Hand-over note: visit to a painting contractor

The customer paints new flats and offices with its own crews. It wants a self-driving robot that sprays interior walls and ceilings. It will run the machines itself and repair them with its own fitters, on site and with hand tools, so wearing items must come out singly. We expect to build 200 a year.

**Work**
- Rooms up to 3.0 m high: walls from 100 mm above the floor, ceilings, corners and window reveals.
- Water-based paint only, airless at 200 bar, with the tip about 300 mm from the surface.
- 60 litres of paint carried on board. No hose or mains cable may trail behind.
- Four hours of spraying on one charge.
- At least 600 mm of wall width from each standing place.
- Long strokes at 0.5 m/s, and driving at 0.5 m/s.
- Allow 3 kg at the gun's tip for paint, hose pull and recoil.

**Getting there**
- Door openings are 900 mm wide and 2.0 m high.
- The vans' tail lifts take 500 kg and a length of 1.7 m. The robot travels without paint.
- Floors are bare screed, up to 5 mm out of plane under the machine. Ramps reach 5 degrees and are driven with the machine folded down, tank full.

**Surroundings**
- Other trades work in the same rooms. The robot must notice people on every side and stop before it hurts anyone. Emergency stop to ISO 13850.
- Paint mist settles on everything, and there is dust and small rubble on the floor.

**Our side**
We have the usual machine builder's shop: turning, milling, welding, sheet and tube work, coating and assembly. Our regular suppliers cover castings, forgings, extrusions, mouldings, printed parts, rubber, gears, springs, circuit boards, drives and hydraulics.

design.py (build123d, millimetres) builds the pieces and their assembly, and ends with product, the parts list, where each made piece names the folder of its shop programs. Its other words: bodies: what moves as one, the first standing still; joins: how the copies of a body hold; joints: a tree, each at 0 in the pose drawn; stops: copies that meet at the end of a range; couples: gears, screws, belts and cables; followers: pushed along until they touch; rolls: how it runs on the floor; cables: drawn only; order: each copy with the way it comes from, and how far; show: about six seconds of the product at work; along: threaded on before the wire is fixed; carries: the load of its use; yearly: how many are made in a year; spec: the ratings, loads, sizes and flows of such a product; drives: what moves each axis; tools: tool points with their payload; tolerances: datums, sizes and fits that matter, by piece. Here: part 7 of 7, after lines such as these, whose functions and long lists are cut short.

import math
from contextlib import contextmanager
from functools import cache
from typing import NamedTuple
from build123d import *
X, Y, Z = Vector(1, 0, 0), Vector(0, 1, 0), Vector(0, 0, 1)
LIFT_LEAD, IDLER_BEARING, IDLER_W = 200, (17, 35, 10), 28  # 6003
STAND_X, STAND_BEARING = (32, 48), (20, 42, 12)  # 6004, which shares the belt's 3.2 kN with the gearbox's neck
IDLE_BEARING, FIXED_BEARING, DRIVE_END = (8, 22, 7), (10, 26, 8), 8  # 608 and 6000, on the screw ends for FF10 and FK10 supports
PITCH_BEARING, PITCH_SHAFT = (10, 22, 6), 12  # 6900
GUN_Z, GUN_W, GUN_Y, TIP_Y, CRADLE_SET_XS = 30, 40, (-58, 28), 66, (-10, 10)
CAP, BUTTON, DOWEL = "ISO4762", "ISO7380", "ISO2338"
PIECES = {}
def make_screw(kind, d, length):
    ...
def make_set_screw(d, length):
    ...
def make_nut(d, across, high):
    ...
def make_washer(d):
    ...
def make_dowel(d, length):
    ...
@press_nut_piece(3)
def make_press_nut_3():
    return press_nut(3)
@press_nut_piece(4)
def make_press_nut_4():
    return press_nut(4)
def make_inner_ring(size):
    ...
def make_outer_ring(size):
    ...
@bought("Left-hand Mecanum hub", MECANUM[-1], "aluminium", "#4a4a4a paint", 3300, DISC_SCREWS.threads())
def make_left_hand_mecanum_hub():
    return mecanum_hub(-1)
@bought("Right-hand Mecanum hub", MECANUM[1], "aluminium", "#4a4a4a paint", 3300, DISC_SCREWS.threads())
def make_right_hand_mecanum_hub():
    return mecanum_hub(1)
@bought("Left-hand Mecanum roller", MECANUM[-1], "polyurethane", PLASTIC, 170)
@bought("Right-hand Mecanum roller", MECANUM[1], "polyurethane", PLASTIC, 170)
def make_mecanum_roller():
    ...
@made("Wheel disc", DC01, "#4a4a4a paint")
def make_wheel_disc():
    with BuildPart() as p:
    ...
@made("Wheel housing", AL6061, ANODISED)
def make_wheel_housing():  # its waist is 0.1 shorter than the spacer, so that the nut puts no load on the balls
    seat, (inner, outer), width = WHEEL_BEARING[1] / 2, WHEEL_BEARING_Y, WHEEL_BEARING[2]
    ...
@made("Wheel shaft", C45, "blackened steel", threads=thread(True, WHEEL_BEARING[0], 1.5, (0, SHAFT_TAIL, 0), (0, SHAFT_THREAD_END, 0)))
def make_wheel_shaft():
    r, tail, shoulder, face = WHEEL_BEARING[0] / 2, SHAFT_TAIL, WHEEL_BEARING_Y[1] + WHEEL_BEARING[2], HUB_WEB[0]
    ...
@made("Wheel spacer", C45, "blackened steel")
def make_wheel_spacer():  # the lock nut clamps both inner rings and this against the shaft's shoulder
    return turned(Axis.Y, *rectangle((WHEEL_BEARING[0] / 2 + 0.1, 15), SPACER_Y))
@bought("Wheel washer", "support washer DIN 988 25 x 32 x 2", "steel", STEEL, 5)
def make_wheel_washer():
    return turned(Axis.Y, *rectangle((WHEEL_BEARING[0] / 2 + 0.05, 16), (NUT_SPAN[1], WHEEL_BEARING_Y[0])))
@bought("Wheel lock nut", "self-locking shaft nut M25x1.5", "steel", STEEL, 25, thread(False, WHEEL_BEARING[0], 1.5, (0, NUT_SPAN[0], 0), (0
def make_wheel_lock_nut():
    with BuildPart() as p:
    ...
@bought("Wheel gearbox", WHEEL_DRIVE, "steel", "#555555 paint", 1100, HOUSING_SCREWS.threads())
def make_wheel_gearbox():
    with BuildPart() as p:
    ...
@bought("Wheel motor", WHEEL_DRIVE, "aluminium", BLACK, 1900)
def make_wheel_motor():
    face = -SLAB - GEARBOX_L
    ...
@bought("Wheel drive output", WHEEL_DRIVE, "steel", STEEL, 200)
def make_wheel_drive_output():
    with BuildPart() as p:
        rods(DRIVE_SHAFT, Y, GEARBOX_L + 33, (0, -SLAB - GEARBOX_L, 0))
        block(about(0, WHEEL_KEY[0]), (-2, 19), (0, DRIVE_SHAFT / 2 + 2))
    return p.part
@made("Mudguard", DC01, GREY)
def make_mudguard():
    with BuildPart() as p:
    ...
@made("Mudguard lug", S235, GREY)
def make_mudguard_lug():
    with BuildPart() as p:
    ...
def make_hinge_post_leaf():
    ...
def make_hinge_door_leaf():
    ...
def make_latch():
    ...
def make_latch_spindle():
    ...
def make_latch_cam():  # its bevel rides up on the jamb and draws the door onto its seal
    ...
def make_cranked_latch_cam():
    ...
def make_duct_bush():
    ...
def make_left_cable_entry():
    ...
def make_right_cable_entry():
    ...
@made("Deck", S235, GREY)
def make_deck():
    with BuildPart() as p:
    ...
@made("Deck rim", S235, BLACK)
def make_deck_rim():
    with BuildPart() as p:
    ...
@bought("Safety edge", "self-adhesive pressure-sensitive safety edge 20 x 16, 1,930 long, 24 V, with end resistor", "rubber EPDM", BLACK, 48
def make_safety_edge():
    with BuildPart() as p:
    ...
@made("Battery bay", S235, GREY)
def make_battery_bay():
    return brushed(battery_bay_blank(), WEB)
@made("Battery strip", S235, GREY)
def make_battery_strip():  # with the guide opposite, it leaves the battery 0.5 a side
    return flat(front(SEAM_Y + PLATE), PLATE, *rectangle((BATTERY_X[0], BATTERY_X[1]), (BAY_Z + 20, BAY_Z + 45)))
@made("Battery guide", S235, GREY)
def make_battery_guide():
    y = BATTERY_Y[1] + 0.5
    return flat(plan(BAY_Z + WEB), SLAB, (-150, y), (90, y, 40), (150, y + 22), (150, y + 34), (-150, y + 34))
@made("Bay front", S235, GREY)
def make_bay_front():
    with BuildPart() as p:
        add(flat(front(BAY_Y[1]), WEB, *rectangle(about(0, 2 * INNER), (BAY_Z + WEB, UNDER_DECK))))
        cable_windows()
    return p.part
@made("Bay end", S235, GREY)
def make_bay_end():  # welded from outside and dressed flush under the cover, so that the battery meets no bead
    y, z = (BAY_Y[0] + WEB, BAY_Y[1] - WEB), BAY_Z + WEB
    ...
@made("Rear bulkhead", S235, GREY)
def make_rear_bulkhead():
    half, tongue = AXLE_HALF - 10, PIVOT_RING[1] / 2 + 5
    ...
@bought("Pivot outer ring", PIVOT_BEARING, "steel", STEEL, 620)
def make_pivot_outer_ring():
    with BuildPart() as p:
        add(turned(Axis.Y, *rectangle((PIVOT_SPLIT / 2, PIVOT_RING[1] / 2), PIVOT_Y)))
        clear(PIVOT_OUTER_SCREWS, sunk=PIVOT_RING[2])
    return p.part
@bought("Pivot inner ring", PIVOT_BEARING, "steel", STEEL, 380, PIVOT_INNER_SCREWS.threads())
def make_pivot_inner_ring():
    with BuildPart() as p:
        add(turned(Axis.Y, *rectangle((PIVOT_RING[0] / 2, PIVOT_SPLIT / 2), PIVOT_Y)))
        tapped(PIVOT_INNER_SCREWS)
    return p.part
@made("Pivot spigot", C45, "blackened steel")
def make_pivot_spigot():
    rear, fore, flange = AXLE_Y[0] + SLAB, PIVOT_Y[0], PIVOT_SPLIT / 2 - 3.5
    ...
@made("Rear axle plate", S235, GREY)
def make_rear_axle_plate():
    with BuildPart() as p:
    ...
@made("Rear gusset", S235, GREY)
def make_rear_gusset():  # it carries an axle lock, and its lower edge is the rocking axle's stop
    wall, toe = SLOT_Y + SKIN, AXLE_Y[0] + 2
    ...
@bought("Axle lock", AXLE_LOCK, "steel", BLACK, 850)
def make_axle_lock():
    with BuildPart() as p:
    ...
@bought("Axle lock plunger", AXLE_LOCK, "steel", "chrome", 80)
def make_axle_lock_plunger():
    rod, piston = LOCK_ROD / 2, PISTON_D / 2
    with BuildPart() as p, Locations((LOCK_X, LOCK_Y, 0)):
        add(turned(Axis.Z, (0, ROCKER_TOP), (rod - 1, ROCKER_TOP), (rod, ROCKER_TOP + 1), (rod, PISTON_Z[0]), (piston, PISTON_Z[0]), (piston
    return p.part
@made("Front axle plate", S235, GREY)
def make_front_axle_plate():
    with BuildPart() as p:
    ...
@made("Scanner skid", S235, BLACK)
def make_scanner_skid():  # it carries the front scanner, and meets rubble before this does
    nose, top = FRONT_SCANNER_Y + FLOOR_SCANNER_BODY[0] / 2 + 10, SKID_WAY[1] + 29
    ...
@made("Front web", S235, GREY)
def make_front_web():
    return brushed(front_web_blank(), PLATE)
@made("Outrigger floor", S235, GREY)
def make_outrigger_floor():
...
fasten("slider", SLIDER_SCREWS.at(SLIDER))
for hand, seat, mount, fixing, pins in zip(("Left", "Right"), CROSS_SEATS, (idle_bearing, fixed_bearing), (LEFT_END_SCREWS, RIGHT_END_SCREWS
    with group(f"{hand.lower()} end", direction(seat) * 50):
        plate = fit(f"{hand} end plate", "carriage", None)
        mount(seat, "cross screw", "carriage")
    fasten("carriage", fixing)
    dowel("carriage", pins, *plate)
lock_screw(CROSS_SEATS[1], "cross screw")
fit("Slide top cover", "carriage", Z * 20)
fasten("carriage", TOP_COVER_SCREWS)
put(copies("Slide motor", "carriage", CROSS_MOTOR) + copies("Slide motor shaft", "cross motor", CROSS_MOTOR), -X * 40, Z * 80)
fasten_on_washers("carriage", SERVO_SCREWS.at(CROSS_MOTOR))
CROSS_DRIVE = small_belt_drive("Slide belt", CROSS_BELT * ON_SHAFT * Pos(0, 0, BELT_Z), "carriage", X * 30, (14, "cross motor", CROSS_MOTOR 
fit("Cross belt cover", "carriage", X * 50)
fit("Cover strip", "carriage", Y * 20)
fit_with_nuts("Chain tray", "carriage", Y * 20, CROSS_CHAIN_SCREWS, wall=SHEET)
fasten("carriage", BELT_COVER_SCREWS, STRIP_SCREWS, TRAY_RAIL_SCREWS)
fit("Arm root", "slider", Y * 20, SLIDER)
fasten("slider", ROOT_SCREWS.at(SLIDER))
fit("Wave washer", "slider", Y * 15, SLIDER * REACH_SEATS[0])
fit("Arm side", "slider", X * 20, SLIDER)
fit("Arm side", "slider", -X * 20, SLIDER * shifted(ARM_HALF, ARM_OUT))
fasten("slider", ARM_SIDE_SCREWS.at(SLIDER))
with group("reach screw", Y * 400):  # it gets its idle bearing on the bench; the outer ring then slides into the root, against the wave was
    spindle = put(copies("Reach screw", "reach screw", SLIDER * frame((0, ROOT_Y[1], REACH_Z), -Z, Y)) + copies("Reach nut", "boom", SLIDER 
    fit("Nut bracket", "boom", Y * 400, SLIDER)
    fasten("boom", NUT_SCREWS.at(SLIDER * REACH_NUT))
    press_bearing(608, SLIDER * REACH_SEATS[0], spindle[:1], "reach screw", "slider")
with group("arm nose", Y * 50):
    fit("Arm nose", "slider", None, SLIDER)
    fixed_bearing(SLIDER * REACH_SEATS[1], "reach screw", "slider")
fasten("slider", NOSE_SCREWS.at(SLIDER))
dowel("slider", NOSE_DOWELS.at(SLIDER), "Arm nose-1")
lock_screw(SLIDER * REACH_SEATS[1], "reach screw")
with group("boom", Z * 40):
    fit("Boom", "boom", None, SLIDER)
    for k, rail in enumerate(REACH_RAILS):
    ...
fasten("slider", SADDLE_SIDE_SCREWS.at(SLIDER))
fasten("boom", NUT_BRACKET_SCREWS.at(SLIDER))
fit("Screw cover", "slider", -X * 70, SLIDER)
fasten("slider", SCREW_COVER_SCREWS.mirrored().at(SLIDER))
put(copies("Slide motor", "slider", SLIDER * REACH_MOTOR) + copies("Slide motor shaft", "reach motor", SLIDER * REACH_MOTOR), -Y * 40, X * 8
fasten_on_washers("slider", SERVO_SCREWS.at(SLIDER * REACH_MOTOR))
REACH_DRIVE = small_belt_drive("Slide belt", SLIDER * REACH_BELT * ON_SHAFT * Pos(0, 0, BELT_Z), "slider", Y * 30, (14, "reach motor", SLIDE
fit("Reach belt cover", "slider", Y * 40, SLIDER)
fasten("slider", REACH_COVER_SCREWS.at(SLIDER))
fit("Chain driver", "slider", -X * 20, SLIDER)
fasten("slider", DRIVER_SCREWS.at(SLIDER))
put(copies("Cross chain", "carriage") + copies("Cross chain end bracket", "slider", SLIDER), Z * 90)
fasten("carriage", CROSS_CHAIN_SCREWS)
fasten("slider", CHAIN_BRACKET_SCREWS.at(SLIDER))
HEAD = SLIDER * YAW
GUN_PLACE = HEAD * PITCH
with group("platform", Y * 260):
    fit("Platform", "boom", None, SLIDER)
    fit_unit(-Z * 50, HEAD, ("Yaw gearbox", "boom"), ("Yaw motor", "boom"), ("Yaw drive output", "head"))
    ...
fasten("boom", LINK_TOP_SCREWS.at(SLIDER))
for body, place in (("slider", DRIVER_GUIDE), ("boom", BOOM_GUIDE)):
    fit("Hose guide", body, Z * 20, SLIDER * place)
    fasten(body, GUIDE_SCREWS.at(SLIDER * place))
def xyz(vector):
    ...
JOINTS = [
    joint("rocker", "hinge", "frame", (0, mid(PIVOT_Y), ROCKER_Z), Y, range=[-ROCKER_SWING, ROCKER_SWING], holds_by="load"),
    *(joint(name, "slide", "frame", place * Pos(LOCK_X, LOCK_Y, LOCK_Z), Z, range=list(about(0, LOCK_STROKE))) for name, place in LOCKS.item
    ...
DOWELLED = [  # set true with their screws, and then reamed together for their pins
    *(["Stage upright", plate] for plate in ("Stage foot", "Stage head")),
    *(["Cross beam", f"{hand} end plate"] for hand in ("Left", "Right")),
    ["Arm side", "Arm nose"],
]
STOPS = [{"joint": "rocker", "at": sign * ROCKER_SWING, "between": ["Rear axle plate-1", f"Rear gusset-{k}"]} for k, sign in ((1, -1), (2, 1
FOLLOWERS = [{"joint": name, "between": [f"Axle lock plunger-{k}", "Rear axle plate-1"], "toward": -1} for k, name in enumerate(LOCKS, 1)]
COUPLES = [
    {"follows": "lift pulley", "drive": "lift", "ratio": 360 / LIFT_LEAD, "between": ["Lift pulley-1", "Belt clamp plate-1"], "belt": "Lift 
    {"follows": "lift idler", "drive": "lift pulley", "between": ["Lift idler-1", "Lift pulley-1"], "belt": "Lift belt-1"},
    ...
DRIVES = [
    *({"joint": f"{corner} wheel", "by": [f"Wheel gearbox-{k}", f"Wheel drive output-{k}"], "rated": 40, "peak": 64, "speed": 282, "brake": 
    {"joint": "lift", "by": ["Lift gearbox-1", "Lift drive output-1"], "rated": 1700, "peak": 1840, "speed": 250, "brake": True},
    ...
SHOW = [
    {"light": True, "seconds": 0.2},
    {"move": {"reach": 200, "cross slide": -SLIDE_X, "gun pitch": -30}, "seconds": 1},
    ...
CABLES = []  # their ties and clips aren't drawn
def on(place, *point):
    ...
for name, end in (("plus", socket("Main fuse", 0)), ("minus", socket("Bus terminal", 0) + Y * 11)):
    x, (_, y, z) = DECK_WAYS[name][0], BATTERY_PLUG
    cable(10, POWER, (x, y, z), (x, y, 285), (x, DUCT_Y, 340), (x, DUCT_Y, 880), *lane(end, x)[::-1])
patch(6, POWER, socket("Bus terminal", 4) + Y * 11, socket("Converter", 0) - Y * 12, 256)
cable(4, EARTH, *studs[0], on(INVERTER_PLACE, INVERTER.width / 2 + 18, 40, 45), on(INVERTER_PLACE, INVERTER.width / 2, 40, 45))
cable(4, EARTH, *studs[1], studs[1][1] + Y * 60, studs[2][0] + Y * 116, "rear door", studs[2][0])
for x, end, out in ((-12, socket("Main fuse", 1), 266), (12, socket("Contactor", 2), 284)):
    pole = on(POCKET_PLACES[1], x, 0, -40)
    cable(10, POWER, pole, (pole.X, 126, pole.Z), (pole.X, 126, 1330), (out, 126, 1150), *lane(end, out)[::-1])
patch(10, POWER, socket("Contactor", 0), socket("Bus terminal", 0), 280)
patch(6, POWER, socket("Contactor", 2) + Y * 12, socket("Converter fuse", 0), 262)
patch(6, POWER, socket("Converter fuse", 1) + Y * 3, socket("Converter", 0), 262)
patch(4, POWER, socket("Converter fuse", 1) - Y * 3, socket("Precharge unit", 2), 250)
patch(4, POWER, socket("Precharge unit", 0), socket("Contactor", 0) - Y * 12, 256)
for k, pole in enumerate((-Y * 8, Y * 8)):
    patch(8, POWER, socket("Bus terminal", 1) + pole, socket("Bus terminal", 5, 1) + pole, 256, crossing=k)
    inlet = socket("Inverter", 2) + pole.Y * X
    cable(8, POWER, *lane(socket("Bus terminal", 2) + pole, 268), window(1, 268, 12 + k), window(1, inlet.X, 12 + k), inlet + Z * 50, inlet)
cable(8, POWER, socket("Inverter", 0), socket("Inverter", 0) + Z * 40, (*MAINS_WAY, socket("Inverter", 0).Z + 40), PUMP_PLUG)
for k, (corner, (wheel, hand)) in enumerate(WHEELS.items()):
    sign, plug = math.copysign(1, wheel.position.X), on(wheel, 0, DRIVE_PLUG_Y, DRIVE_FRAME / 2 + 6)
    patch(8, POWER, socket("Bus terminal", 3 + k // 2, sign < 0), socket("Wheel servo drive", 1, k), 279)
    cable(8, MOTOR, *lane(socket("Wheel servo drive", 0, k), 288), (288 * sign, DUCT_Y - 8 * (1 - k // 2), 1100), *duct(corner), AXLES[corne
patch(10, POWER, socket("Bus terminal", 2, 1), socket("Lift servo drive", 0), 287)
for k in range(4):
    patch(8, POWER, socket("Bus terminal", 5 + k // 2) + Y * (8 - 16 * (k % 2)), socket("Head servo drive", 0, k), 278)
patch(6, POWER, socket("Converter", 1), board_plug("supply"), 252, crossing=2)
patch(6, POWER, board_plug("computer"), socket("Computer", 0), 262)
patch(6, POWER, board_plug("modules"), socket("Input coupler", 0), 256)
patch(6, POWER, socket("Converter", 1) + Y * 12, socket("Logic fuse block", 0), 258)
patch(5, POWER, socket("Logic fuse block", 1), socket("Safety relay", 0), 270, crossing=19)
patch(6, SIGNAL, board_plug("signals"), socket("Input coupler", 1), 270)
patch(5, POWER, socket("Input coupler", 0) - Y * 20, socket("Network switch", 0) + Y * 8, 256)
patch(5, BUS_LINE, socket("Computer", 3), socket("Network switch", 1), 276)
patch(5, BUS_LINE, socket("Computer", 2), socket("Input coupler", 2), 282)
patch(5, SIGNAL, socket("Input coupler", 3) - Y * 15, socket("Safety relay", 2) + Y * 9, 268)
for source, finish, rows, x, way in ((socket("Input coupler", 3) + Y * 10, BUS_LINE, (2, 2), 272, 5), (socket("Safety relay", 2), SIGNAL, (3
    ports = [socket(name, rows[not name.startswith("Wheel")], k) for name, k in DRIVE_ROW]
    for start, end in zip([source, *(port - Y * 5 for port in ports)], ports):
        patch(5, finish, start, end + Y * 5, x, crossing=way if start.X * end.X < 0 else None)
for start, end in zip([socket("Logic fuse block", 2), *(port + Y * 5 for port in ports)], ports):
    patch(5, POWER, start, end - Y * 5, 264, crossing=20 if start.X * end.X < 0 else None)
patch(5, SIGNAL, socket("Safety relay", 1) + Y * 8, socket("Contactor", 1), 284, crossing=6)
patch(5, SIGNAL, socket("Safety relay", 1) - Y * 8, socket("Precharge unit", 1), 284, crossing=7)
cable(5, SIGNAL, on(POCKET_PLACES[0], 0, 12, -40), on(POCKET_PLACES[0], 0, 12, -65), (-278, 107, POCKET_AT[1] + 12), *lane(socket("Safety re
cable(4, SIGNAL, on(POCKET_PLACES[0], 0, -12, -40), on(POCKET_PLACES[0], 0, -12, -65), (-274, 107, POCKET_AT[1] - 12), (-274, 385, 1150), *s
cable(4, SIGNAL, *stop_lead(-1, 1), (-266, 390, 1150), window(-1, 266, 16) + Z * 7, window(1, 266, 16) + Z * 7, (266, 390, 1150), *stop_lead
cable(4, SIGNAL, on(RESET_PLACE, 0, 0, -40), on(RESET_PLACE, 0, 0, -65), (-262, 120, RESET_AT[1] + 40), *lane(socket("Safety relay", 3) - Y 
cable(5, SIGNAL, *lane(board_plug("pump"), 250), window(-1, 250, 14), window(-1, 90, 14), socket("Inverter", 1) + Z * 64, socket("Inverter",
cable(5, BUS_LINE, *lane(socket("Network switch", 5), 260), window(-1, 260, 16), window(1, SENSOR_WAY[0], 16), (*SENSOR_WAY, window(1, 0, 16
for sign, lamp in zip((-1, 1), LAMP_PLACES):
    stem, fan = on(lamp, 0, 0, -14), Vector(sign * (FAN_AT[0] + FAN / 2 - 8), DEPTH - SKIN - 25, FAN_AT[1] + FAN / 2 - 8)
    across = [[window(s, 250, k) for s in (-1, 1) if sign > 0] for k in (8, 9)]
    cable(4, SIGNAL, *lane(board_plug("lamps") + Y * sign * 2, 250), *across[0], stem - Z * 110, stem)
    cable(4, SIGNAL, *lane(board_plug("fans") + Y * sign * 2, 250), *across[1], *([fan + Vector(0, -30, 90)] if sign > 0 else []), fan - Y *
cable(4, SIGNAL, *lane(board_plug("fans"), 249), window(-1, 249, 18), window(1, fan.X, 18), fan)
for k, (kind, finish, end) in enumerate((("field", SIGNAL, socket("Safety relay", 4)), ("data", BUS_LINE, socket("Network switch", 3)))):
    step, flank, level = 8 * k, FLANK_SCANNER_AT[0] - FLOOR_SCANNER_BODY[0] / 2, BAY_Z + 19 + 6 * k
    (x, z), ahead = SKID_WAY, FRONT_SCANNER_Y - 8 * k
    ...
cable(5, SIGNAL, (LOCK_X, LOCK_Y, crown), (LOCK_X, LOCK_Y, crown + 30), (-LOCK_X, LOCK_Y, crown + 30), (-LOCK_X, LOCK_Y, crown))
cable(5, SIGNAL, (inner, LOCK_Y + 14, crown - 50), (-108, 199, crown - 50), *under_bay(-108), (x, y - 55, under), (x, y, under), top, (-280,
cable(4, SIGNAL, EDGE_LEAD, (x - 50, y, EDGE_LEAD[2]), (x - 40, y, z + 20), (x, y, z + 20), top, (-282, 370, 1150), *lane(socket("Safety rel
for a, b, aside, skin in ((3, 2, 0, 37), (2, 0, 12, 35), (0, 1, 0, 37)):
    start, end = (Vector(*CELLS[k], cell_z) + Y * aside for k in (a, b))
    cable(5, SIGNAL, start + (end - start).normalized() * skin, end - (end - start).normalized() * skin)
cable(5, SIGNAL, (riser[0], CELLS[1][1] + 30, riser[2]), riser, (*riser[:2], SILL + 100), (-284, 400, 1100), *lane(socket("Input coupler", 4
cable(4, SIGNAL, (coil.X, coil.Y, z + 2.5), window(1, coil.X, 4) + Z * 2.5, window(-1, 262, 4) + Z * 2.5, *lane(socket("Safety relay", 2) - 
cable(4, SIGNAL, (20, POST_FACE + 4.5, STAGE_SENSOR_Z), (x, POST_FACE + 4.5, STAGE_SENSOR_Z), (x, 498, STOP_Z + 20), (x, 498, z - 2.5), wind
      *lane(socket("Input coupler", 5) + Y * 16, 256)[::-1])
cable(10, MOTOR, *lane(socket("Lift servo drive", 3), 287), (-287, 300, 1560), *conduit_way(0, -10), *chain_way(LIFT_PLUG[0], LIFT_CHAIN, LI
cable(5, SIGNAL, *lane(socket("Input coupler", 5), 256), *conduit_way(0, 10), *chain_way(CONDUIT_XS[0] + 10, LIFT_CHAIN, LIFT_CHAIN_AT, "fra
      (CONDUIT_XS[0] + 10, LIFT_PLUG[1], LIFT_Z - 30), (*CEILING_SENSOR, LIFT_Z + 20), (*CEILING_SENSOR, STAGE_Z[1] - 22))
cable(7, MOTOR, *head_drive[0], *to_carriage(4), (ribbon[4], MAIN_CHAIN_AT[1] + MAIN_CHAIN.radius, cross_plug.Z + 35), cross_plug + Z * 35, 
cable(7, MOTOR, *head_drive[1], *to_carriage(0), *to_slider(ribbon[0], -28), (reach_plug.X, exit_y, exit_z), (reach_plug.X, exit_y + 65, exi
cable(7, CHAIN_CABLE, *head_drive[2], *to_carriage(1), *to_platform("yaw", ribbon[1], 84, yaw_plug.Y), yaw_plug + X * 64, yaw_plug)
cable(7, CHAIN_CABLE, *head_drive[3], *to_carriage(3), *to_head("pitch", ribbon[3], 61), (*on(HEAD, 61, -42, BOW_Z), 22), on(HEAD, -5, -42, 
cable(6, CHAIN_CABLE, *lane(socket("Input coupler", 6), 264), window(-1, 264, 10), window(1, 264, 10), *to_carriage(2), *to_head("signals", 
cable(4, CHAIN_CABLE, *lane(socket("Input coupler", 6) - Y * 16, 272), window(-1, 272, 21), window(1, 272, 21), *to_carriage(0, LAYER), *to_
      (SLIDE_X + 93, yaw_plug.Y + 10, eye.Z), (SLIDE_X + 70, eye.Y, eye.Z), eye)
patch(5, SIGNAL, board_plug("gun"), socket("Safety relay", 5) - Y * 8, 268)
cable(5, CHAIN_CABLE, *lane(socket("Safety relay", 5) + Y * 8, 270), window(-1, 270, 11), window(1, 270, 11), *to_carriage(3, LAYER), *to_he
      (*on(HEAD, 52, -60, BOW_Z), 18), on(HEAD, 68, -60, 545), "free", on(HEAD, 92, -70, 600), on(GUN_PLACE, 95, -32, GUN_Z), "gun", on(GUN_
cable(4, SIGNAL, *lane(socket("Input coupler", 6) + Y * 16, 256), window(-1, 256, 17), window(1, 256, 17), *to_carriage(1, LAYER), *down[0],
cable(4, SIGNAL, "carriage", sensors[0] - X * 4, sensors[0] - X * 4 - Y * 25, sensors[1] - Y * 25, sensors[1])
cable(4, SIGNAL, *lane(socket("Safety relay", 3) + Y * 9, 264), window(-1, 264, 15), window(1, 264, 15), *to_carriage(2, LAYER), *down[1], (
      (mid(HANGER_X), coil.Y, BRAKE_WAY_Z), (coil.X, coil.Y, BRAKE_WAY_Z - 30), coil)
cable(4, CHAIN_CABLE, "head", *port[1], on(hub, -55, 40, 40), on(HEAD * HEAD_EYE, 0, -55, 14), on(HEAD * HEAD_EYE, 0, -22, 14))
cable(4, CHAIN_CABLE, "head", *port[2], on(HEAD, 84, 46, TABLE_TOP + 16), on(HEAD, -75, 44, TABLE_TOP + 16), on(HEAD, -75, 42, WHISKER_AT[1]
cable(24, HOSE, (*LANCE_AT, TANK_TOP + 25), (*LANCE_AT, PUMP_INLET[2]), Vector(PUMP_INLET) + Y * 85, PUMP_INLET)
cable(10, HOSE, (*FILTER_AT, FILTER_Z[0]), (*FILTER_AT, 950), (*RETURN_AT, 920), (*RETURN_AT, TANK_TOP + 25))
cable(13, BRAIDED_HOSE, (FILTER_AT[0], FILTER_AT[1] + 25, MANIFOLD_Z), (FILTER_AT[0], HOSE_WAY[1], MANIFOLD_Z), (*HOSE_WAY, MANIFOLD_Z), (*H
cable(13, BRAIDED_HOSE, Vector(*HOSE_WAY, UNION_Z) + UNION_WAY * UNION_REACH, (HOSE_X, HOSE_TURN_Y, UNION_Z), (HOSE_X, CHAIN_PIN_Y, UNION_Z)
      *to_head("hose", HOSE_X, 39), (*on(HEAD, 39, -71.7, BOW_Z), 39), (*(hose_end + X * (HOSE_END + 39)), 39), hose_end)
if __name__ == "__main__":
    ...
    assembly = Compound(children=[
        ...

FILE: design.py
        *[place * make_battery() for place in PLACES["Battery"]],  # Battery
        *[place * make_left_cover() for place in PLACES["Left cover"]],  # Left cover
        *[place * make_right_cover() for place in PLACES["Right cover"]],  # Right cover
        *[place * make_mast_foot() for place in PLACES["Mast foot"]],  # Mast foot
        *[place * make_mast_post() for place in PLACES["Mast post"]],  # Mast post
        *[place * make_mast_head() for place in PLACES["Mast head"]],  # Mast head
        *[place * make_mast_rear_upright() for place in PLACES["Mast rear upright"]],  # Mast rear upright
        *[place * make_mast_front_upright() for place in PLACES["Mast front upright"]],  # Mast front upright
        *[place * make_mast_rung() for place in PLACES["Mast rung"]],  # Mast rung
        *[place * make_lower_mast_panel() for place in PLACES["Lower mast panel"]],  # Lower mast panel
        *[place * make_upper_mast_panel() for place in PLACES["Upper mast panel"]],  # Upper mast panel
        *[place * make_mast_tie() for place in PLACES["Mast tie"]],  # Mast tie
        *[place * make_stage_stop() for place in PLACES["Stage stop"]],  # Stage stop
        *[place * make_stage_sensor() for place in PLACES["Stage sensor"]],  # Stage sensor
        *[place * make_stage_foot() for place in PLACES["Stage foot"]],  # Stage foot
        *[place * make_tension_shim() for place in PLACES["Tension shim"]],  # Tension shim
        *[place * make_idler_fork() for place in PLACES["Idler fork"]],  # Idler fork
        *[place * make_lift_idler() for place in PLACES["Lift idler"]],  # Lift idler
        *[place * make_inner_ring(IDLER_BEARING) for place in PLACES["Bearing 6003 inner ring"]],  # Bearing 6003 inner ring
        *[place * make_outer_ring(IDLER_BEARING) for place in PLACES["Bearing 6003 outer ring"]],  # Bearing 6003 outer ring
        *[place * make_idler_shim() for place in PLACES["Idler shim"]],  # Idler shim
        *[place * make_idler_axle() for place in PLACES["Idler axle"]],  # Idler axle
        *[place * make_stage_upright() for place in PLACES["Stage upright"]],  # Stage upright
        *[place * make_lift_block() for place in PLACES["Lift block"]],  # Lift block
        *[place * make_lift_rail() for place in PLACES["Lift rail"]],  # Lift rail
        *[place * make_rail_brake() for place in PLACES["Rail brake"]],  # Rail brake

        *[place * make_stage_head() for place in PLACES["Stage head"]],  # Stage head
        *[place * make_lift_motor_mount() for place in PLACES["Lift motor mount"]],  # Lift motor mount
        *[place * make_buffer() for place in PLACES["Buffer"]],  # Buffer
        *[place * make_top_buffer() for place in PLACES["Top buffer"]],  # Top buffer
        *[place * make_buffer() for place in PLACES["Stage buffer"]],  # Stage buffer
        *[place * make_cover_spacer() for place in PLACES["Cover spacer"]],  # Cover spacer
        *[place * make_left_stage_cover() for place in PLACES["Left stage cover"]],  # Left stage cover
        *[place * make_chain_arm() for place in PLACES["Chain arm"]],  # Chain arm
        *[place * make_lift_gearbox() for place in PLACES["Lift gearbox"]],  # Lift gearbox
        *[place * make_lift_motor() for place in PLACES["Lift motor"]],  # Lift motor
        *[place * make_lift_drive_output() for place in PLACES["Lift drive output"]],  # Lift drive output
        *[place * make_lift_pulley() for place in PLACES["Lift pulley"]],  # Lift pulley
        *[place * make_belt_clamp_plate() for place in PLACES["Belt clamp plate"]],  # Belt clamp plate
        *[place * make_lift_belt() for place in PLACES["Lift belt"]],  # Lift belt
        *[place * make_belt_spacer() for place in PLACES["Belt spacer"]],  # Belt spacer
        *[place * make_pulley_stand() for place in PLACES["Pulley stand"]],  # Pulley stand
        *[place * make_inner_ring(STAND_BEARING) for place in PLACES["Bearing 6004 inner ring"]],  # Bearing 6004 inner ring
        *[place * make_outer_ring(STAND_BEARING) for place in PLACES["Bearing 6004 outer ring"]],  # Bearing 6004 outer ring
        *[place * make_carriage_plate() for place in PLACES["Carriage plate"]],  # Carriage plate
        *[place * make_hanger() for place in PLACES["Hanger"]],  # Hanger
        *[place * make_stage_cap() for place in PLACES["Stage cap"]],  # Stage cap
        *[place * make_mast_bellows() for place in PLACES["Mast bellows"]],  # Mast bellows
        *[place * make_right_stage_cover() for place in PLACES["Right stage cover"]],  # Right stage cover
        *[place * make_mast_brush() for place in PLACES["Mast brush"]],  # Mast brush
        *[place * make_pulley_guard() for place in PLACES["Pulley guard"]],  # Pulley guard
        *[place * make_sensor_lug() for place in PLACES["Sensor lug"]],  # Sensor lug
        *[place * make_ceiling_sensor() for place in PLACES["Ceiling sensor"]],  # Ceiling sensor
        *[place * make_front_ledge() for place in PLACES["Front ledge"]],  # Front ledge
        *[place * make_tool_box() for place in PLACES["Tool box"]],  # Tool box
        *[place * make_tool_box_lid() for place in PLACES["Tool box lid"]],  # Tool box lid
        *[place * make_toggle_catch() for place in PLACES["Toggle catch"]],  # Toggle catch
        *[place * make_weighing_cell() for place in PLACES["Weighing cell"]],  # Weighing cell
        *[place * make_rear_guard() for place in PLACES["Rear guard"]],  # Rear guard
        *[place * make_frame_foot() for place in PLACES["Frame foot"]],  # Frame foot
        *[place * make_frame_lug() for place in PLACES["Frame lug"]],  # Frame lug
        *[place * make_rear_post() for place in PLACES["Rear post"]],  # Rear post
        *[place * make_side_rail() for place in PLACES["Side rail"]],  # Side rail
        *[place * make_front_post() for place in PLACES["Front post"]],  # Front post
        *[place * make_lower_front_rail() for place in PLACES["Lower front rail"]],  # Lower front rail
        *[place * make_upper_front_rail() for place in PLACES["Upper front rail"]],  # Upper front rail
        *[place * make_frame_sheet() for place in PLACES["Frame sheet"]],  # Frame sheet
        *[place * make_stop_plate() for place in PLACES["Stop plate"]],  # Stop plate
        *[place * make_hole_plug() for place in PLACES["Hole plug"]],  # Hole plug
        *[place * make_flank_stop_ring() for place in PLACES["Flank stop ring"]],  # Flank stop ring
        *[place * make_flank_stop_button() for place in PLACES["Flank stop button"]],  # Flank stop button
        *[place * make_flank_stop_nut() for place in PLACES["Flank stop nut"]],  # Flank stop nut
        *[place * make_left_cable_entry() for place in PLACES["Left cable entry"]],  # Left cable entry
        *[place * make_right_cable_entry() for place in PLACES["Right cable entry"]],  # Right cable entry
        *[place * make_tank_tray() for place in PLACES["Tank tray"]],  # Tank tray
        *[place * make_tank_floor() for place in PLACES["Tank floor"]],  # Tank floor
        *[place * make_tank_wall() for place in PLACES["Tank wall"]],  # Tank wall
        *[place * make_tank_front() for place in PLACES["Tank front"]],  # Tank front
        *[place * make_sump() for place in PLACES["Sump"]],  # Sump
        *[place * make_sump_floor() for place in PLACES["Sump floor"]],  # Sump floor
        *[place * make_drain_pipe() for place in PLACES["Drain pipe"]],  # Drain pipe
        *[place * make_drain_cock() for place in PLACES["Drain cock"]],  # Drain cock
        *[place * make_drain_cock_lever() for place in PLACES["Drain cock lever"]],  # Drain cock lever
        *[place * make_tank_top() for place in PLACES["Tank top"]],  # Tank top
        *[place * make_vent_pipe() for place in PLACES["Vent pipe"]],  # Vent pipe
        *[place * make_suction_lance() for place in PLACES["Suction lance"]],  # Suction lance
        *[place * make_lid_gasket() for place in PLACES["Lid gasket"]],  # Lid gasket
        *[place * make_tank_lid() for place in PLACES["Tank lid"]],  # Tank lid
        *[place * make_lid_lip() for place in PLACES["Lid lip"]],  # Lid lip
        *[place * make_lid_handle() for place in PLACES["Lid handle"]],  # Lid handle
        *[place * make_return_tube() for place in PLACES["Return tube"]],  # Return tube
        *[place * make_lid_thumb_screw() for place in PLACES["Lid thumb screw"]],  # Lid thumb screw
        *[place * make_front_wall() for place in PLACES["Front wall"]],  # Front wall
        *[place * make_cabinet_floor() for place in PLACES["Cabinet floor"]],  # Cabinet floor
        *[place * make_right_shell() for place in PLACES["Right shell"]],  # Right shell
        *[place * make_left_shell() for place in PLACES["Left shell"]],  # Left shell
        *[place * make_panel_strip() for place in PLACES["Panel strip"]],  # Panel strip
        *[place * make_pocket() for place in PLACES["Pocket"]],  # Pocket
        *[place * make_door_jamb() for place in PLACES["Door jamb"]],  # Door jamb
        *[place * make_recess_shelf() for place in PLACES["Recess shelf"]],  # Recess shelf
        *[place * make_earth_stud() for place in PLACES["Earth stud"]],  # Earth stud
        *[place * make_door_stop() for place in PLACES["Door stop"]],  # Door stop
        *[place * make_roof() for place in PLACES["Roof"]],  # Roof
        *[place * make_hose_duct() for place in PLACES["Hose duct"]],  # Hose duct
        *[place * make_shelf_grommet() for place in PLACES["Shelf grommet"]],  # Shelf grommet
        *[place * make_roof_grommet() for place in PLACES["Roof grommet"]],  # Roof grommet
        *[place * make_roof_grommet() for place in PLACES["Wall grommet"]],  # Wall grommet
        *[place * make_duct_bush() for place in PLACES["Duct bush"]],  # Duct bush
        *[place * make_edge_guard() for place in PLACES["Edge guard"]],  # Edge guard
        *[place * make_pump_shelf() for place in PLACES["Pump shelf"]],  # Pump shelf
        *[place * make_pump_bar() for place in PLACES["Pump bar"]],  # Pump bar
        *[place * make_left_pump_bar() for place in PLACES["Left pump bar"]],  # Left pump bar
        *[place * make_pump() for place in PLACES["Pump"]],  # Pump
        *[place * make_pump_gear_cover() for place in PLACES["Pump gear cover"]],  # Pump gear cover
        *[place * make_pump_packing_nut() for place in PLACES["Pump packing nut"]],  # Pump packing nut
        *[place * make_guide_bar() for place in PLACES["Guide bar"]],  # Guide bar
        *[place * make_inverter() for place in PLACES["Inverter"]],  # Inverter
        *[place * make_stop_collar() for place in PLACES["Stop collar"]],  # Stop collar
        *[place * make_stop_button() for place in PLACES["Stop button"]],  # Stop button
        *[place * make_stop_contact_block() for place in PLACES["Stop contact block"]],  # Stop contact block
        *[place * make_reset_button() for place in PLACES["Reset button"]],  # Reset button
        *[place * make_reset_contact_block() for place in PLACES["Reset contact block"]],  # Reset contact block
        *[place * make_isolator_knob() for place in PLACES["Isolator knob"]],  # Isolator knob
        *[place * make_isolator_body() for place in PLACES["Isolator body"]],  # Isolator body
        *[place * make_lamp_base() for place in PLACES["Lamp base"]],  # Lamp base
        *[place * make_lamp_dome() for place in PLACES["Lamp dome"]],  # Lamp dome
        *[place * make_filter_fan() for place in PLACES["Filter fan"]],  # Filter fan
        *[place * make_inverter_fan() for place in PLACES["Inverter fan"]],  # Inverter fan
        *[place * make_left_panel() for place in PLACES["Left panel"]],  # Left panel
        *[place * make_bus_terminal() for place in PLACES["Bus terminal"]],  # Bus terminal
        *[place * make_servo_drive() for place in PLACES["Wheel servo drive"]],  # Wheel servo drive
        *[place * make_lift_servo_drive() for place in PLACES["Lift servo drive"]],  # Lift servo drive
        *[place * make_computer() for place in PLACES["Computer"]],  # Computer
        *[place * make_din_rail() for place in PLACES["DIN rail"]],  # DIN rail
        *[place * make_safety_relay() for place in PLACES["Safety relay"]],  # Safety relay
        *[place * make_network_switch() for place in PLACES["Network switch"]],  # Network switch
        *[place * make_input_coupler() for place in PLACES["Input coupler"]],  # Input coupler
        *[place * make_board_spacer() for place in PLACES["Board spacer"]],  # Board spacer
        *[place * make_output_board() for place in PLACES["Output board"]],  # Output board
        *[place * make_door_seal() for place in PLACES["Door seal"]],  # Door seal
        *[place * make_right_panel() for place in PLACES["Right panel"]],  # Right panel
        *[place * make_main_fuse() for place in PLACES["Main fuse"]],  # Main fuse
        *[place * make_contactor() for place in PLACES["Contactor"]],  # Contactor
        *[place * make_converter_fuse() for place in PLACES["Converter fuse"]],  # Converter fuse
        *[place * make_precharge_unit() for place in PLACES["Precharge unit"]],  # Precharge unit
        *[place * make_converter() for place in PLACES["Converter"]],  # Converter
        *[place * make_logic_fuse_block() for place in PLACES["Logic fuse block"]],  # Logic fuse block
        *[place * make_servo_drive() for place in PLACES["Head servo drive"]],  # Head servo drive
        *[place * make_tilt_base() for place in PLACES["Tilt base"]],  # Tilt base
        *[place * make_tilt_fork() for place in PLACES["Tilt fork"]],  # Tilt fork
        *[place * make_radio_box() for place in PLACES["Radio box"]],  # Radio box
        *[place * make_hose_union() for place in PLACES["Hose union"]],  # Hose union
        *[place * make_small_sign() for place in PLACES["Small sign"]],  # Small sign
        *[place * make_tall_sign() for place in PLACES["Tall sign"]],  # Tall sign
        *[place * make_left_door() for place in PLACES["Left door"]],  # Left door
        *[place * make_door_sign() for place in PLACES["Door sign"]],  # Door sign
        *[place * make_hatch() for place in PLACES["Hatch"]],  # Hatch
        *[place * make_latch() for place in PLACES["Latch"]],  # Latch
        *[place * make_latch_spindle() for place in PLACES["Latch spindle"]],  # Latch spindle
        *[place * make_latch_cam() for place in PLACES["Latch cam"]],  # Latch cam
        *[place * make_hinge_post_leaf() for place in PLACES["Hinge post leaf"]],  # Hinge post leaf
        *[place * make_hinge_door_leaf() for place in PLACES["Hinge door leaf"]],  # Hinge door leaf
        *[place * make_right_door() for place in PLACES["Right door"]],  # Right door
        *[place * make_rear_door() for place in PLACES["Rear door"]],  # Rear door
        *[place * make_battery_door() for place in PLACES["Battery door"]],  # Battery door
        *[place * make_cranked_latch_cam() for place in PLACES["Cranked latch cam"]],  # Cranked latch cam
        *[place * make_lift_chain() for place in PLACES["Lift chain"]],  # Lift chain
        *[place * make_lift_chain_moving_run() for place in PLACES["Lift chain moving run"]],  # Lift chain moving run
        *[place * make_main_chain() for place in PLACES["Main chain"]],  # Main chain
        *[place * make_main_chain_moving_end() for place in PLACES["Main chain moving end"]],  # Main chain moving end
        *[place * make_chain_hanger() for place in PLACES["Chain hanger"]],  # Chain hanger
        *[place * make_left_roof_conduit() for place in PLACES["Left roof conduit"]],  # Left roof conduit
        *[place * make_right_roof_conduit() for place in PLACES["Right roof conduit"]],  # Right roof conduit
        *[place * make_cross_beam() for place in PLACES["Cross beam"]],  # Cross beam
        *[place * make_tray_post() for place in PLACES["Tray post"]],  # Tray post
        *[place * make_left_tray_post() for place in PLACES["Left tray post"]],  # Left tray post
        *[place * make_chain_plate() for place in PLACES["Chain plate"]],  # Chain plate
        *[place * make_slide_sensor() for place in PLACES["Slide sensor"]],  # Slide sensor
        *[place * make_cross_block() for place in PLACES["Cross block"]],  # Cross block
        *[place * make_cross_rail() for place in PLACES["Cross rail"]],  # Cross rail
        *[place * make_slider() for place in PLACES["Slider"]],  # Slider
        *[place * make_cross_screw() for place in PLACES["Cross screw"]],  # Cross screw
        *[place * make_ball_nut() for place in PLACES["Cross nut"]],  # Cross nut
        *[place * make_left_end_plate() for place in PLACES["Left end plate"]],  # Left end plate
        *[place * make_wave_washer() for place in PLACES["Wave washer"]],  # Wave washer
        *[place * make_inner_ring(IDLE_BEARING) for place in PLACES["Bearing 608 inner ring"]],  # Bearing 608 inner ring
        *[place * make_outer_ring(IDLE_BEARING) for place in PLACES["Bearing 608 outer ring"]],  # Bearing 608 outer ring
        *[place * make_right_end_plate() for place in PLACES["Right end plate"]],  # Right end plate
        *[place * make_inner_ring(FIXED_BEARING) for place in PLACES["Bearing 6000 inner ring"]],  # Bearing 6000 inner ring
        *[place * make_outer_ring(FIXED_BEARING) for place in PLACES["Bearing 6000 outer ring"]],  # Bearing 6000 outer ring
        *[place * make_bearing_keeper() for place in PLACES["Bearing keeper"]],  # Bearing keeper
        *[place * make_bearing_sleeve() for place in PLACES["Bearing sleeve"]],  # Bearing sleeve
        *[place * make_slide_top_cover() for place in PLACES["Slide top cover"]],  # Slide top cover
        *[place * make_slide_motor() for place in PLACES["Slide motor"]],  # Slide motor
        *[place * make_slide_motor_shaft() for place in PLACES["Slide motor shaft"]],  # Slide motor shaft
        *[place * make_pulley_14() for place in PLACES["Pulley 14"]],  # Pulley 14
        *[place * make_pulley_8() for place in PLACES["Pulley 8"]],  # Pulley 8
        *[place * make_slide_belt() for place in PLACES["Slide belt"]],  # Slide belt
        *[place * make_cross_belt_cover() for place in PLACES["Cross belt cover"]],  # Cross belt cover
        *[place * make_cover_strip() for place in PLACES["Cover strip"]],  # Cover strip
        *[place * make_chain_tray() for place in PLACES["Chain tray"]],  # Chain tray
        *[place * make_arm_root() for place in PLACES["Arm root"]],  # Arm root
        *[place * make_arm_side() for place in PLACES["Arm side"]],  # Arm side
        *[place * make_nut_bracket() for place in PLACES["Nut bracket"]],  # Nut bracket
        *[place * make_reach_screw() for place in PLACES["Reach screw"]],  # Reach screw
        *[place * make_ball_nut() for place in PLACES["Reach nut"]],  # Reach nut
        *[place * make_arm_nose() for place in PLACES["Arm nose"]],  # Arm nose
        *[place * make_boom() for place in PLACES["Boom"]],  # Boom
        *[place * make_reach_block() for place in PLACES["Reach block"]],  # Reach block
        *[place * make_reach_rail() for place in PLACES["Reach rail"]],  # Reach rail
        *[place * make_saddle() for place in PLACES["Saddle"]],  # Saddle
        *[place * make_reach_buffer() for place in PLACES["Reach buffer"]],  # Reach buffer
        *[place * make_screw_cover() for place in PLACES["Screw cover"]],  # Screw cover
        *[place * make_reach_belt_cover() for place in PLACES["Reach belt cover"]],  # Reach belt cover
        *[place * make_chain_driver() for place in PLACES["Chain driver"]],  # Chain driver
        *[place * make_cross_chain() for place in PLACES["Cross chain"]],  # Cross chain
        *[place * make_cross_chain_end_bracket() for place in PLACES["Cross chain end bracket"]],  # Cross chain end bracket
        *[place * make_platform() for place in PLACES["Platform"]],  # Platform
        *[place * make_yaw_gearbox() for place in PLACES["Yaw gearbox"]],  # Yaw gearbox
        *[place * make_yaw_motor() for place in PLACES["Yaw motor"]],  # Yaw motor
        *[place * make_yaw_drive_output() for place in PLACES["Yaw drive output"]],  # Yaw drive output
        *[place * make_yaw_outer_ring() for place in PLACES["Yaw outer ring"]],  # Yaw outer ring
        *[place * make_yaw_inner_ring() for place in PLACES["Yaw inner ring"]],  # Yaw inner ring
        *[place * make_sensor_cage() for place in PLACES["Sensor cage"]],  # Sensor cage
        *[place * make_rangefinder() for place in PLACES["Rangefinder"]],  # Rangefinder
        *[place * make_yaw_hub() for place in PLACES["Yaw hub"]],  # Yaw hub
        *[place * make_left_cheek() for place in PLACES["Left cheek"]],  # Left cheek
        *[place * make_inner_ring(PITCH_BEARING) for place in PLACES["Bearing 6900 inner ring"]],  # Bearing 6900 inner ring
        *[place * make_outer_ring(PITCH_BEARING) for place in PLACES["Bearing 6900 outer ring"]],  # Bearing 6900 outer ring
        *[place * make_pitch_motor() for place in PLACES["Pitch motor"]],  # Pitch motor
        *[place * make_pitch_drive_output() for place in PLACES["Pitch drive output"]],  # Pitch drive output
        *[place * make_pitch_motor_cover() for place in PLACES["Pitch motor cover"]],  # Pitch motor cover
        *[place * make_pitch_shaft() for place in PLACES["Pitch shaft"]],  # Pitch shaft
        *[place * make_pitch_key() for place in PLACES["Pitch key"]],  # Pitch key
        *[place * make_pulley_12() for place in PLACES["Pulley 12"]],  # Pulley 12
        *[place * make_pitch_belt() for place in PLACES["Pitch belt"]],  # Pitch belt
        *[place * make_gun_cradle() for place in PLACES["Gun cradle"]],  # Gun cradle
        *[place * make_hose_elbow() for place in PLACES["Hose elbow"]],  # Hose elbow
        *[place * make_riser_pipe() for place in PLACES["Riser pipe"]],  # Riser pipe
        *[place * make_swivel() for place in PLACES["Swivel"]],  # Swivel
        *[place * make_swivel_elbow() for place in PLACES["Swivel elbow"]],  # Swivel elbow
        *[place * make_whisker_switch() for place in PLACES["Whisker switch"]],  # Whisker switch
        *[place * make_right_cheek() for place in PLACES["Right cheek"]],  # Right cheek
        *[place * make_head_junction_box() for place in PLACES["Head junction box"]],  # Head junction box
        *[place * make_turntable() for place in PLACES["Turntable"]],  # Turntable
        *[place * make_spray_gun() for place in PLACES["Spray gun"]],  # Spray gun
        *[place * make_tip_guard() for place in PLACES["Tip guard"]],  # Tip guard
        *[place * make_spray_tip() for place in PLACES["Spray tip"]],  # Spray tip
        *[place * make_loop_pipe() for place in PLACES["Loop pipe"]],  # Loop pipe
        *[place * make_link_plate() for place in PLACES["Link plate"]],  # Link plate
        *[place * make_hose_guide() for place in PLACES["Hose guide"]],  # Hose guide
        *[place * make_screw(BUTTON, 3, 6) for place in PLACES["Button screw M3x6 with thread lock"]],  # Button screw M3x6 with thread lock
        *[place * make_screw(BUTTON, 3, 8) for place in PLACES["Button screw M3x8 with thread lock"]],  # Button screw M3x8 with thread lock
        *[place * make_screw(BUTTON, 3, 10) for place in PLACES["Button screw M3x10 with thread lock"]],  # Button screw M3x10 with thread lock
        *[place * make_screw(BUTTON, 3, 12) for place in PLACES["Button screw M3x12 with thread lock"]],  # Button screw M3x12 with thread lock
        *[place * make_screw(BUTTON, 3, 16) for place in PLACES["Button screw M3x16 with thread lock"]],  # Button screw M3x16 with thread lock
        *[place * make_screw(BUTTON, 4, 6) for place in PLACES["Button screw M4x6 with thread lock"]],  # Button screw M4x6 with thread lock
        *[place * make_screw(BUTTON, 4, 8) for place in PLACES["Button screw M4x8 with thread lock"]],  # Button screw M4x8 with thread lock
        *[place * make_screw(BUTTON, 4, 10) for place in PLACES["Button screw M4x10 with thread lock"]],  # Button screw M4x10 with thread lock
        *[place * make_screw(BUTTON, 4, 12) for place in PLACES["Button screw M4x12 with thread lock"]],  # Button screw M4x12 with thread lock
        *[place * make_screw(BUTTON, 4, 14) for place in PLACES["Button screw M4x14 with thread lock"]],  # Button screw M4x14 with thread lock
        *[place * make_screw(BUTTON, 4, 16) for place in PLACES["Button screw M4x16 with thread lock"]],  # Button screw M4x16 with thread lock
        *[place * make_screw(CAP, 4, 30) for place in PLACES["Cap screw M4x30 with thread lock"]],  # Cap screw M4x30 with thread lock
        *[place * make_screw(BUTTON, 5, 10) for place in PLACES["Button screw M5x10 with thread lock"]],  # Button screw M5x10 with thread lock
        *[place * make_screw(BUTTON, 5, 12) for place in PLACES["Button screw M5x12 with thread lock"]],  # Button screw M5x12 with thread lock
        *[place * make_screw(BUTTON, 5, 20) for place in PLACES["Button screw M5x20 with thread lock"]],  # Button screw M5x20 with thread lock

        *[place * make_screw(BUTTON, 6, 12) for place in PLACES["Button screw M6x12 with thread lock"]],  # Button screw M6x12 with thread lock
        *[place * make_screw(BUTTON, 6, 20) for place in PLACES["Button screw M6x20 with thread lock"]],  # Button screw M6x20 with thread lock
        *[place * make_screw(CAP, 3, 10) for place in PLACES["Cap screw M3x10 with thread lock"]],  # Cap screw M3x10 with thread lock
        *[place * make_screw(CAP, 3, 12) for place in PLACES["Cap screw M3x12 with thread lock"]],  # Cap screw M3x12 with thread lock
        *[place * make_screw(CAP, 3, 14) for place in PLACES["Cap screw M3x14 with thread lock"]],  # Cap screw M3x14 with thread lock
        *[place * make_screw(CAP, 3, 16) for place in PLACES["Cap screw M3x16 with thread lock"]],  # Cap screw M3x16 with thread lock
        *[place * make_screw(CAP, 3, 25) for place in PLACES["Cap screw M3x25 with thread lock"]],  # Cap screw M3x25 with thread lock
        *[place * make_screw(CAP, 4, 10) for place in PLACES["Cap screw M4x10 with thread lock"]],  # Cap screw M4x10 with thread lock
        *[place * make_screw(CAP, 4, 12) for place in PLACES["Cap screw M4x12 with thread lock"]],  # Cap screw M4x12 with thread lock
        *[place * make_screw(CAP, 4, 16) for place in PLACES["Cap screw M4x16 with thread lock"]],  # Cap screw M4x16 with thread lock
        *[place * make_screw(CAP, 4, 20) for place in PLACES["Cap screw M4x20 with thread lock"]],  # Cap screw M4x20 with thread lock
        *[place * make_screw(CAP, 4, 25) for place in PLACES["Cap screw M4x25 with thread lock"]],  # Cap screw M4x25 with thread lock
        *[place * make_screw(CAP, 4, 35) for place in PLACES["Cap screw M4x35 with thread lock"]],  # Cap screw M4x35 with thread lock
        *[place * make_screw(CAP, 4, 40) for place in PLACES["Cap screw M4x40 with thread lock"]],  # Cap screw M4x40 with thread lock
        *[place * make_screw(CAP, 5, 10) for place in PLACES["Cap screw M5x10 with thread lock"]],  # Cap screw M5x10 with thread lock
        *[place * make_screw(CAP, 5, 16) for place in PLACES["Cap screw M5x16 with thread lock"]],  # Cap screw M5x16 with thread lock
        *[place * make_screw(CAP, 5, 20) for place in PLACES["Cap screw M5x20 with thread lock"]],  # Cap screw M5x20 with thread lock
        *[place * make_screw(CAP, 5, 25) for place in PLACES["Cap screw M5x25 with thread lock"]],  # Cap screw M5x25 with thread lock
        *[place * make_screw(CAP, 5, 30) for place in PLACES["Cap screw M5x30 with thread lock"]],  # Cap screw M5x30 with thread lock
        *[place * make_screw(CAP, 5, 40) for place in PLACES["Cap screw M5x40 with thread lock"]],  # Cap screw M5x40 with thread lock
        *[place * make_screw(CAP, 6, 10) for place in PLACES["Cap screw M6x10 with thread lock"]],  # Cap screw M6x10 with thread lock
        *[place * make_screw(CAP, 6, 12) for place in PLACES["Cap screw M6x12 with thread lock"]],  # Cap screw M6x12 with thread lock
        *[place * make_screw(CAP, 6, 16) for place in PLACES["Cap screw M6x16 with thread lock"]],  # Cap screw M6x16 with thread lock
        *[place * make_screw(CAP, 6, 20) for place in PLACES["Cap screw M6x20 with thread lock"]],  # Cap screw M6x20 with thread lock
        *[place * make_screw(CAP, 6, 25) for place in PLACES["Cap screw M6x25 with thread lock"]],  # Cap screw M6x25 with thread lock
        *[place * make_screw(CAP, 6, 40) for place in PLACES["Cap screw M6x40 with thread lock"]],  # Cap screw M6x40 with thread lock
        *[place * make_screw(CAP, 8, 12) for place in PLACES["Cap screw M8x12 with thread lock"]],  # Cap screw M8x12 with thread lock
        *[place * make_screw(CAP, 8, 16) for place in PLACES["Cap screw M8x16 with thread lock"]],  # Cap screw M8x16 with thread lock
        *[place * make_screw(CAP, 8, 20) for place in PLACES["Cap screw M8x20 with thread lock"]],  # Cap screw M8x20 with thread lock
        *[place * make_screw(CAP, 8, 25) for place in PLACES["Cap screw M8x25 with thread lock"]],  # Cap screw M8x25 with thread lock
        *[place * make_dowel(3, 20) for place in PLACES["Dowel pin 3x20"]],  # Dowel pin 3x20
        *[place * make_dowel(4, 20) for place in PLACES["Dowel pin 4x20"]],  # Dowel pin 4x20
        *[place * make_dowel(5, 20) for place in PLACES["Dowel pin 5x20"]],  # Dowel pin 5x20
        *[place * make_dowel(6, 24) for place in PLACES["Dowel pin 6x24"]],  # Dowel pin 6x24
        *[place * make_nut(5, 8, 4.7) for place in PLACES["Nut M5"]],  # Nut M5
        *[place * make_nut(10, 16, 5) for place in PLACES["Screw lock nut with thread lock"]],  # Screw lock nut with thread lock
        *[place * make_set_screw(3, 10) for place in PLACES["Set screw M3x10 with thread lock"]],  # Set screw M3x10 with thread lock
        *[place * make_set_screw(4, 5) for place in PLACES["Set screw M4x5 with thread lock"]],  # Set screw M4x5 with thread lock
        *[place * make_set_screw(4, 6) for place in PLACES["Set screw M4x6 with thread lock"]],  # Set screw M4x6 with thread lock
        *[place * make_set_screw(4, 8) for place in PLACES["Set screw M4x8 with thread lock"]],  # Set screw M4x8 with thread lock
        *[place * make_set_screw(5, 6) for place in PLACES["Set screw M5x6 with thread lock"]],  # Set screw M5x6 with thread lock
        *[place * make_set_screw(6, 8) for place in PLACES["Set screw M6x8 with thread lock"]],  # Set screw M6x8 with thread lock
        *[place * make_washer(3) for place in PLACES["Washer M3"]],  # Washer M3
        *[place * make_washer(5) for place in PLACES["Washer M5"]],  # Washer M5
    ])

product = {
    "name": "Indoor wall painting robot",
    "yearly": 200,
    "pieces": PIECES,
    "bodies": BODIES,
    "joins": JOINS,
    "joints": JOINTS,
    "stops": STOPS,
    "couples": COUPLES,
    "followers": FOLLOWERS,
    "drives": DRIVES,
    "tools": [{"on": "Tip guard-1", "at": xyz((GUN_PLACE * Pos(0, TIP_Y, GUN_Z)).position), "payload_kg": 3}],
    "rolls": {"along": [1, 0, 0], "wheels": [[wheel, *tyre] for wheel, tyre in TYRES.items()]},  # by its four wheel speeds it also runs along y and turns
    "carries": [{"on": ["Tank floor-1"], "newtons": 820}],  # 60 litres of emulsion
    "tolerances": {"together": DOWELLED},
    "cables": CABLES,
    "order": ORDER,
    "show": SHOW,
    "spec": {
        "grams": 430000,
        "volts": 48,
        "watts": 1100,  # the mean draw while it sprays
        "run_hours": 4,
        "flows": [{"of": "water-based paint", "bar": 200, "in": xyz(on(HEAD, *HOSE_PORT) - X * 2), "out": xyz(on(GUN_PLACE, 0, TIP_Y - 2, GUN_Z)), "bore": 2}],
    },
}
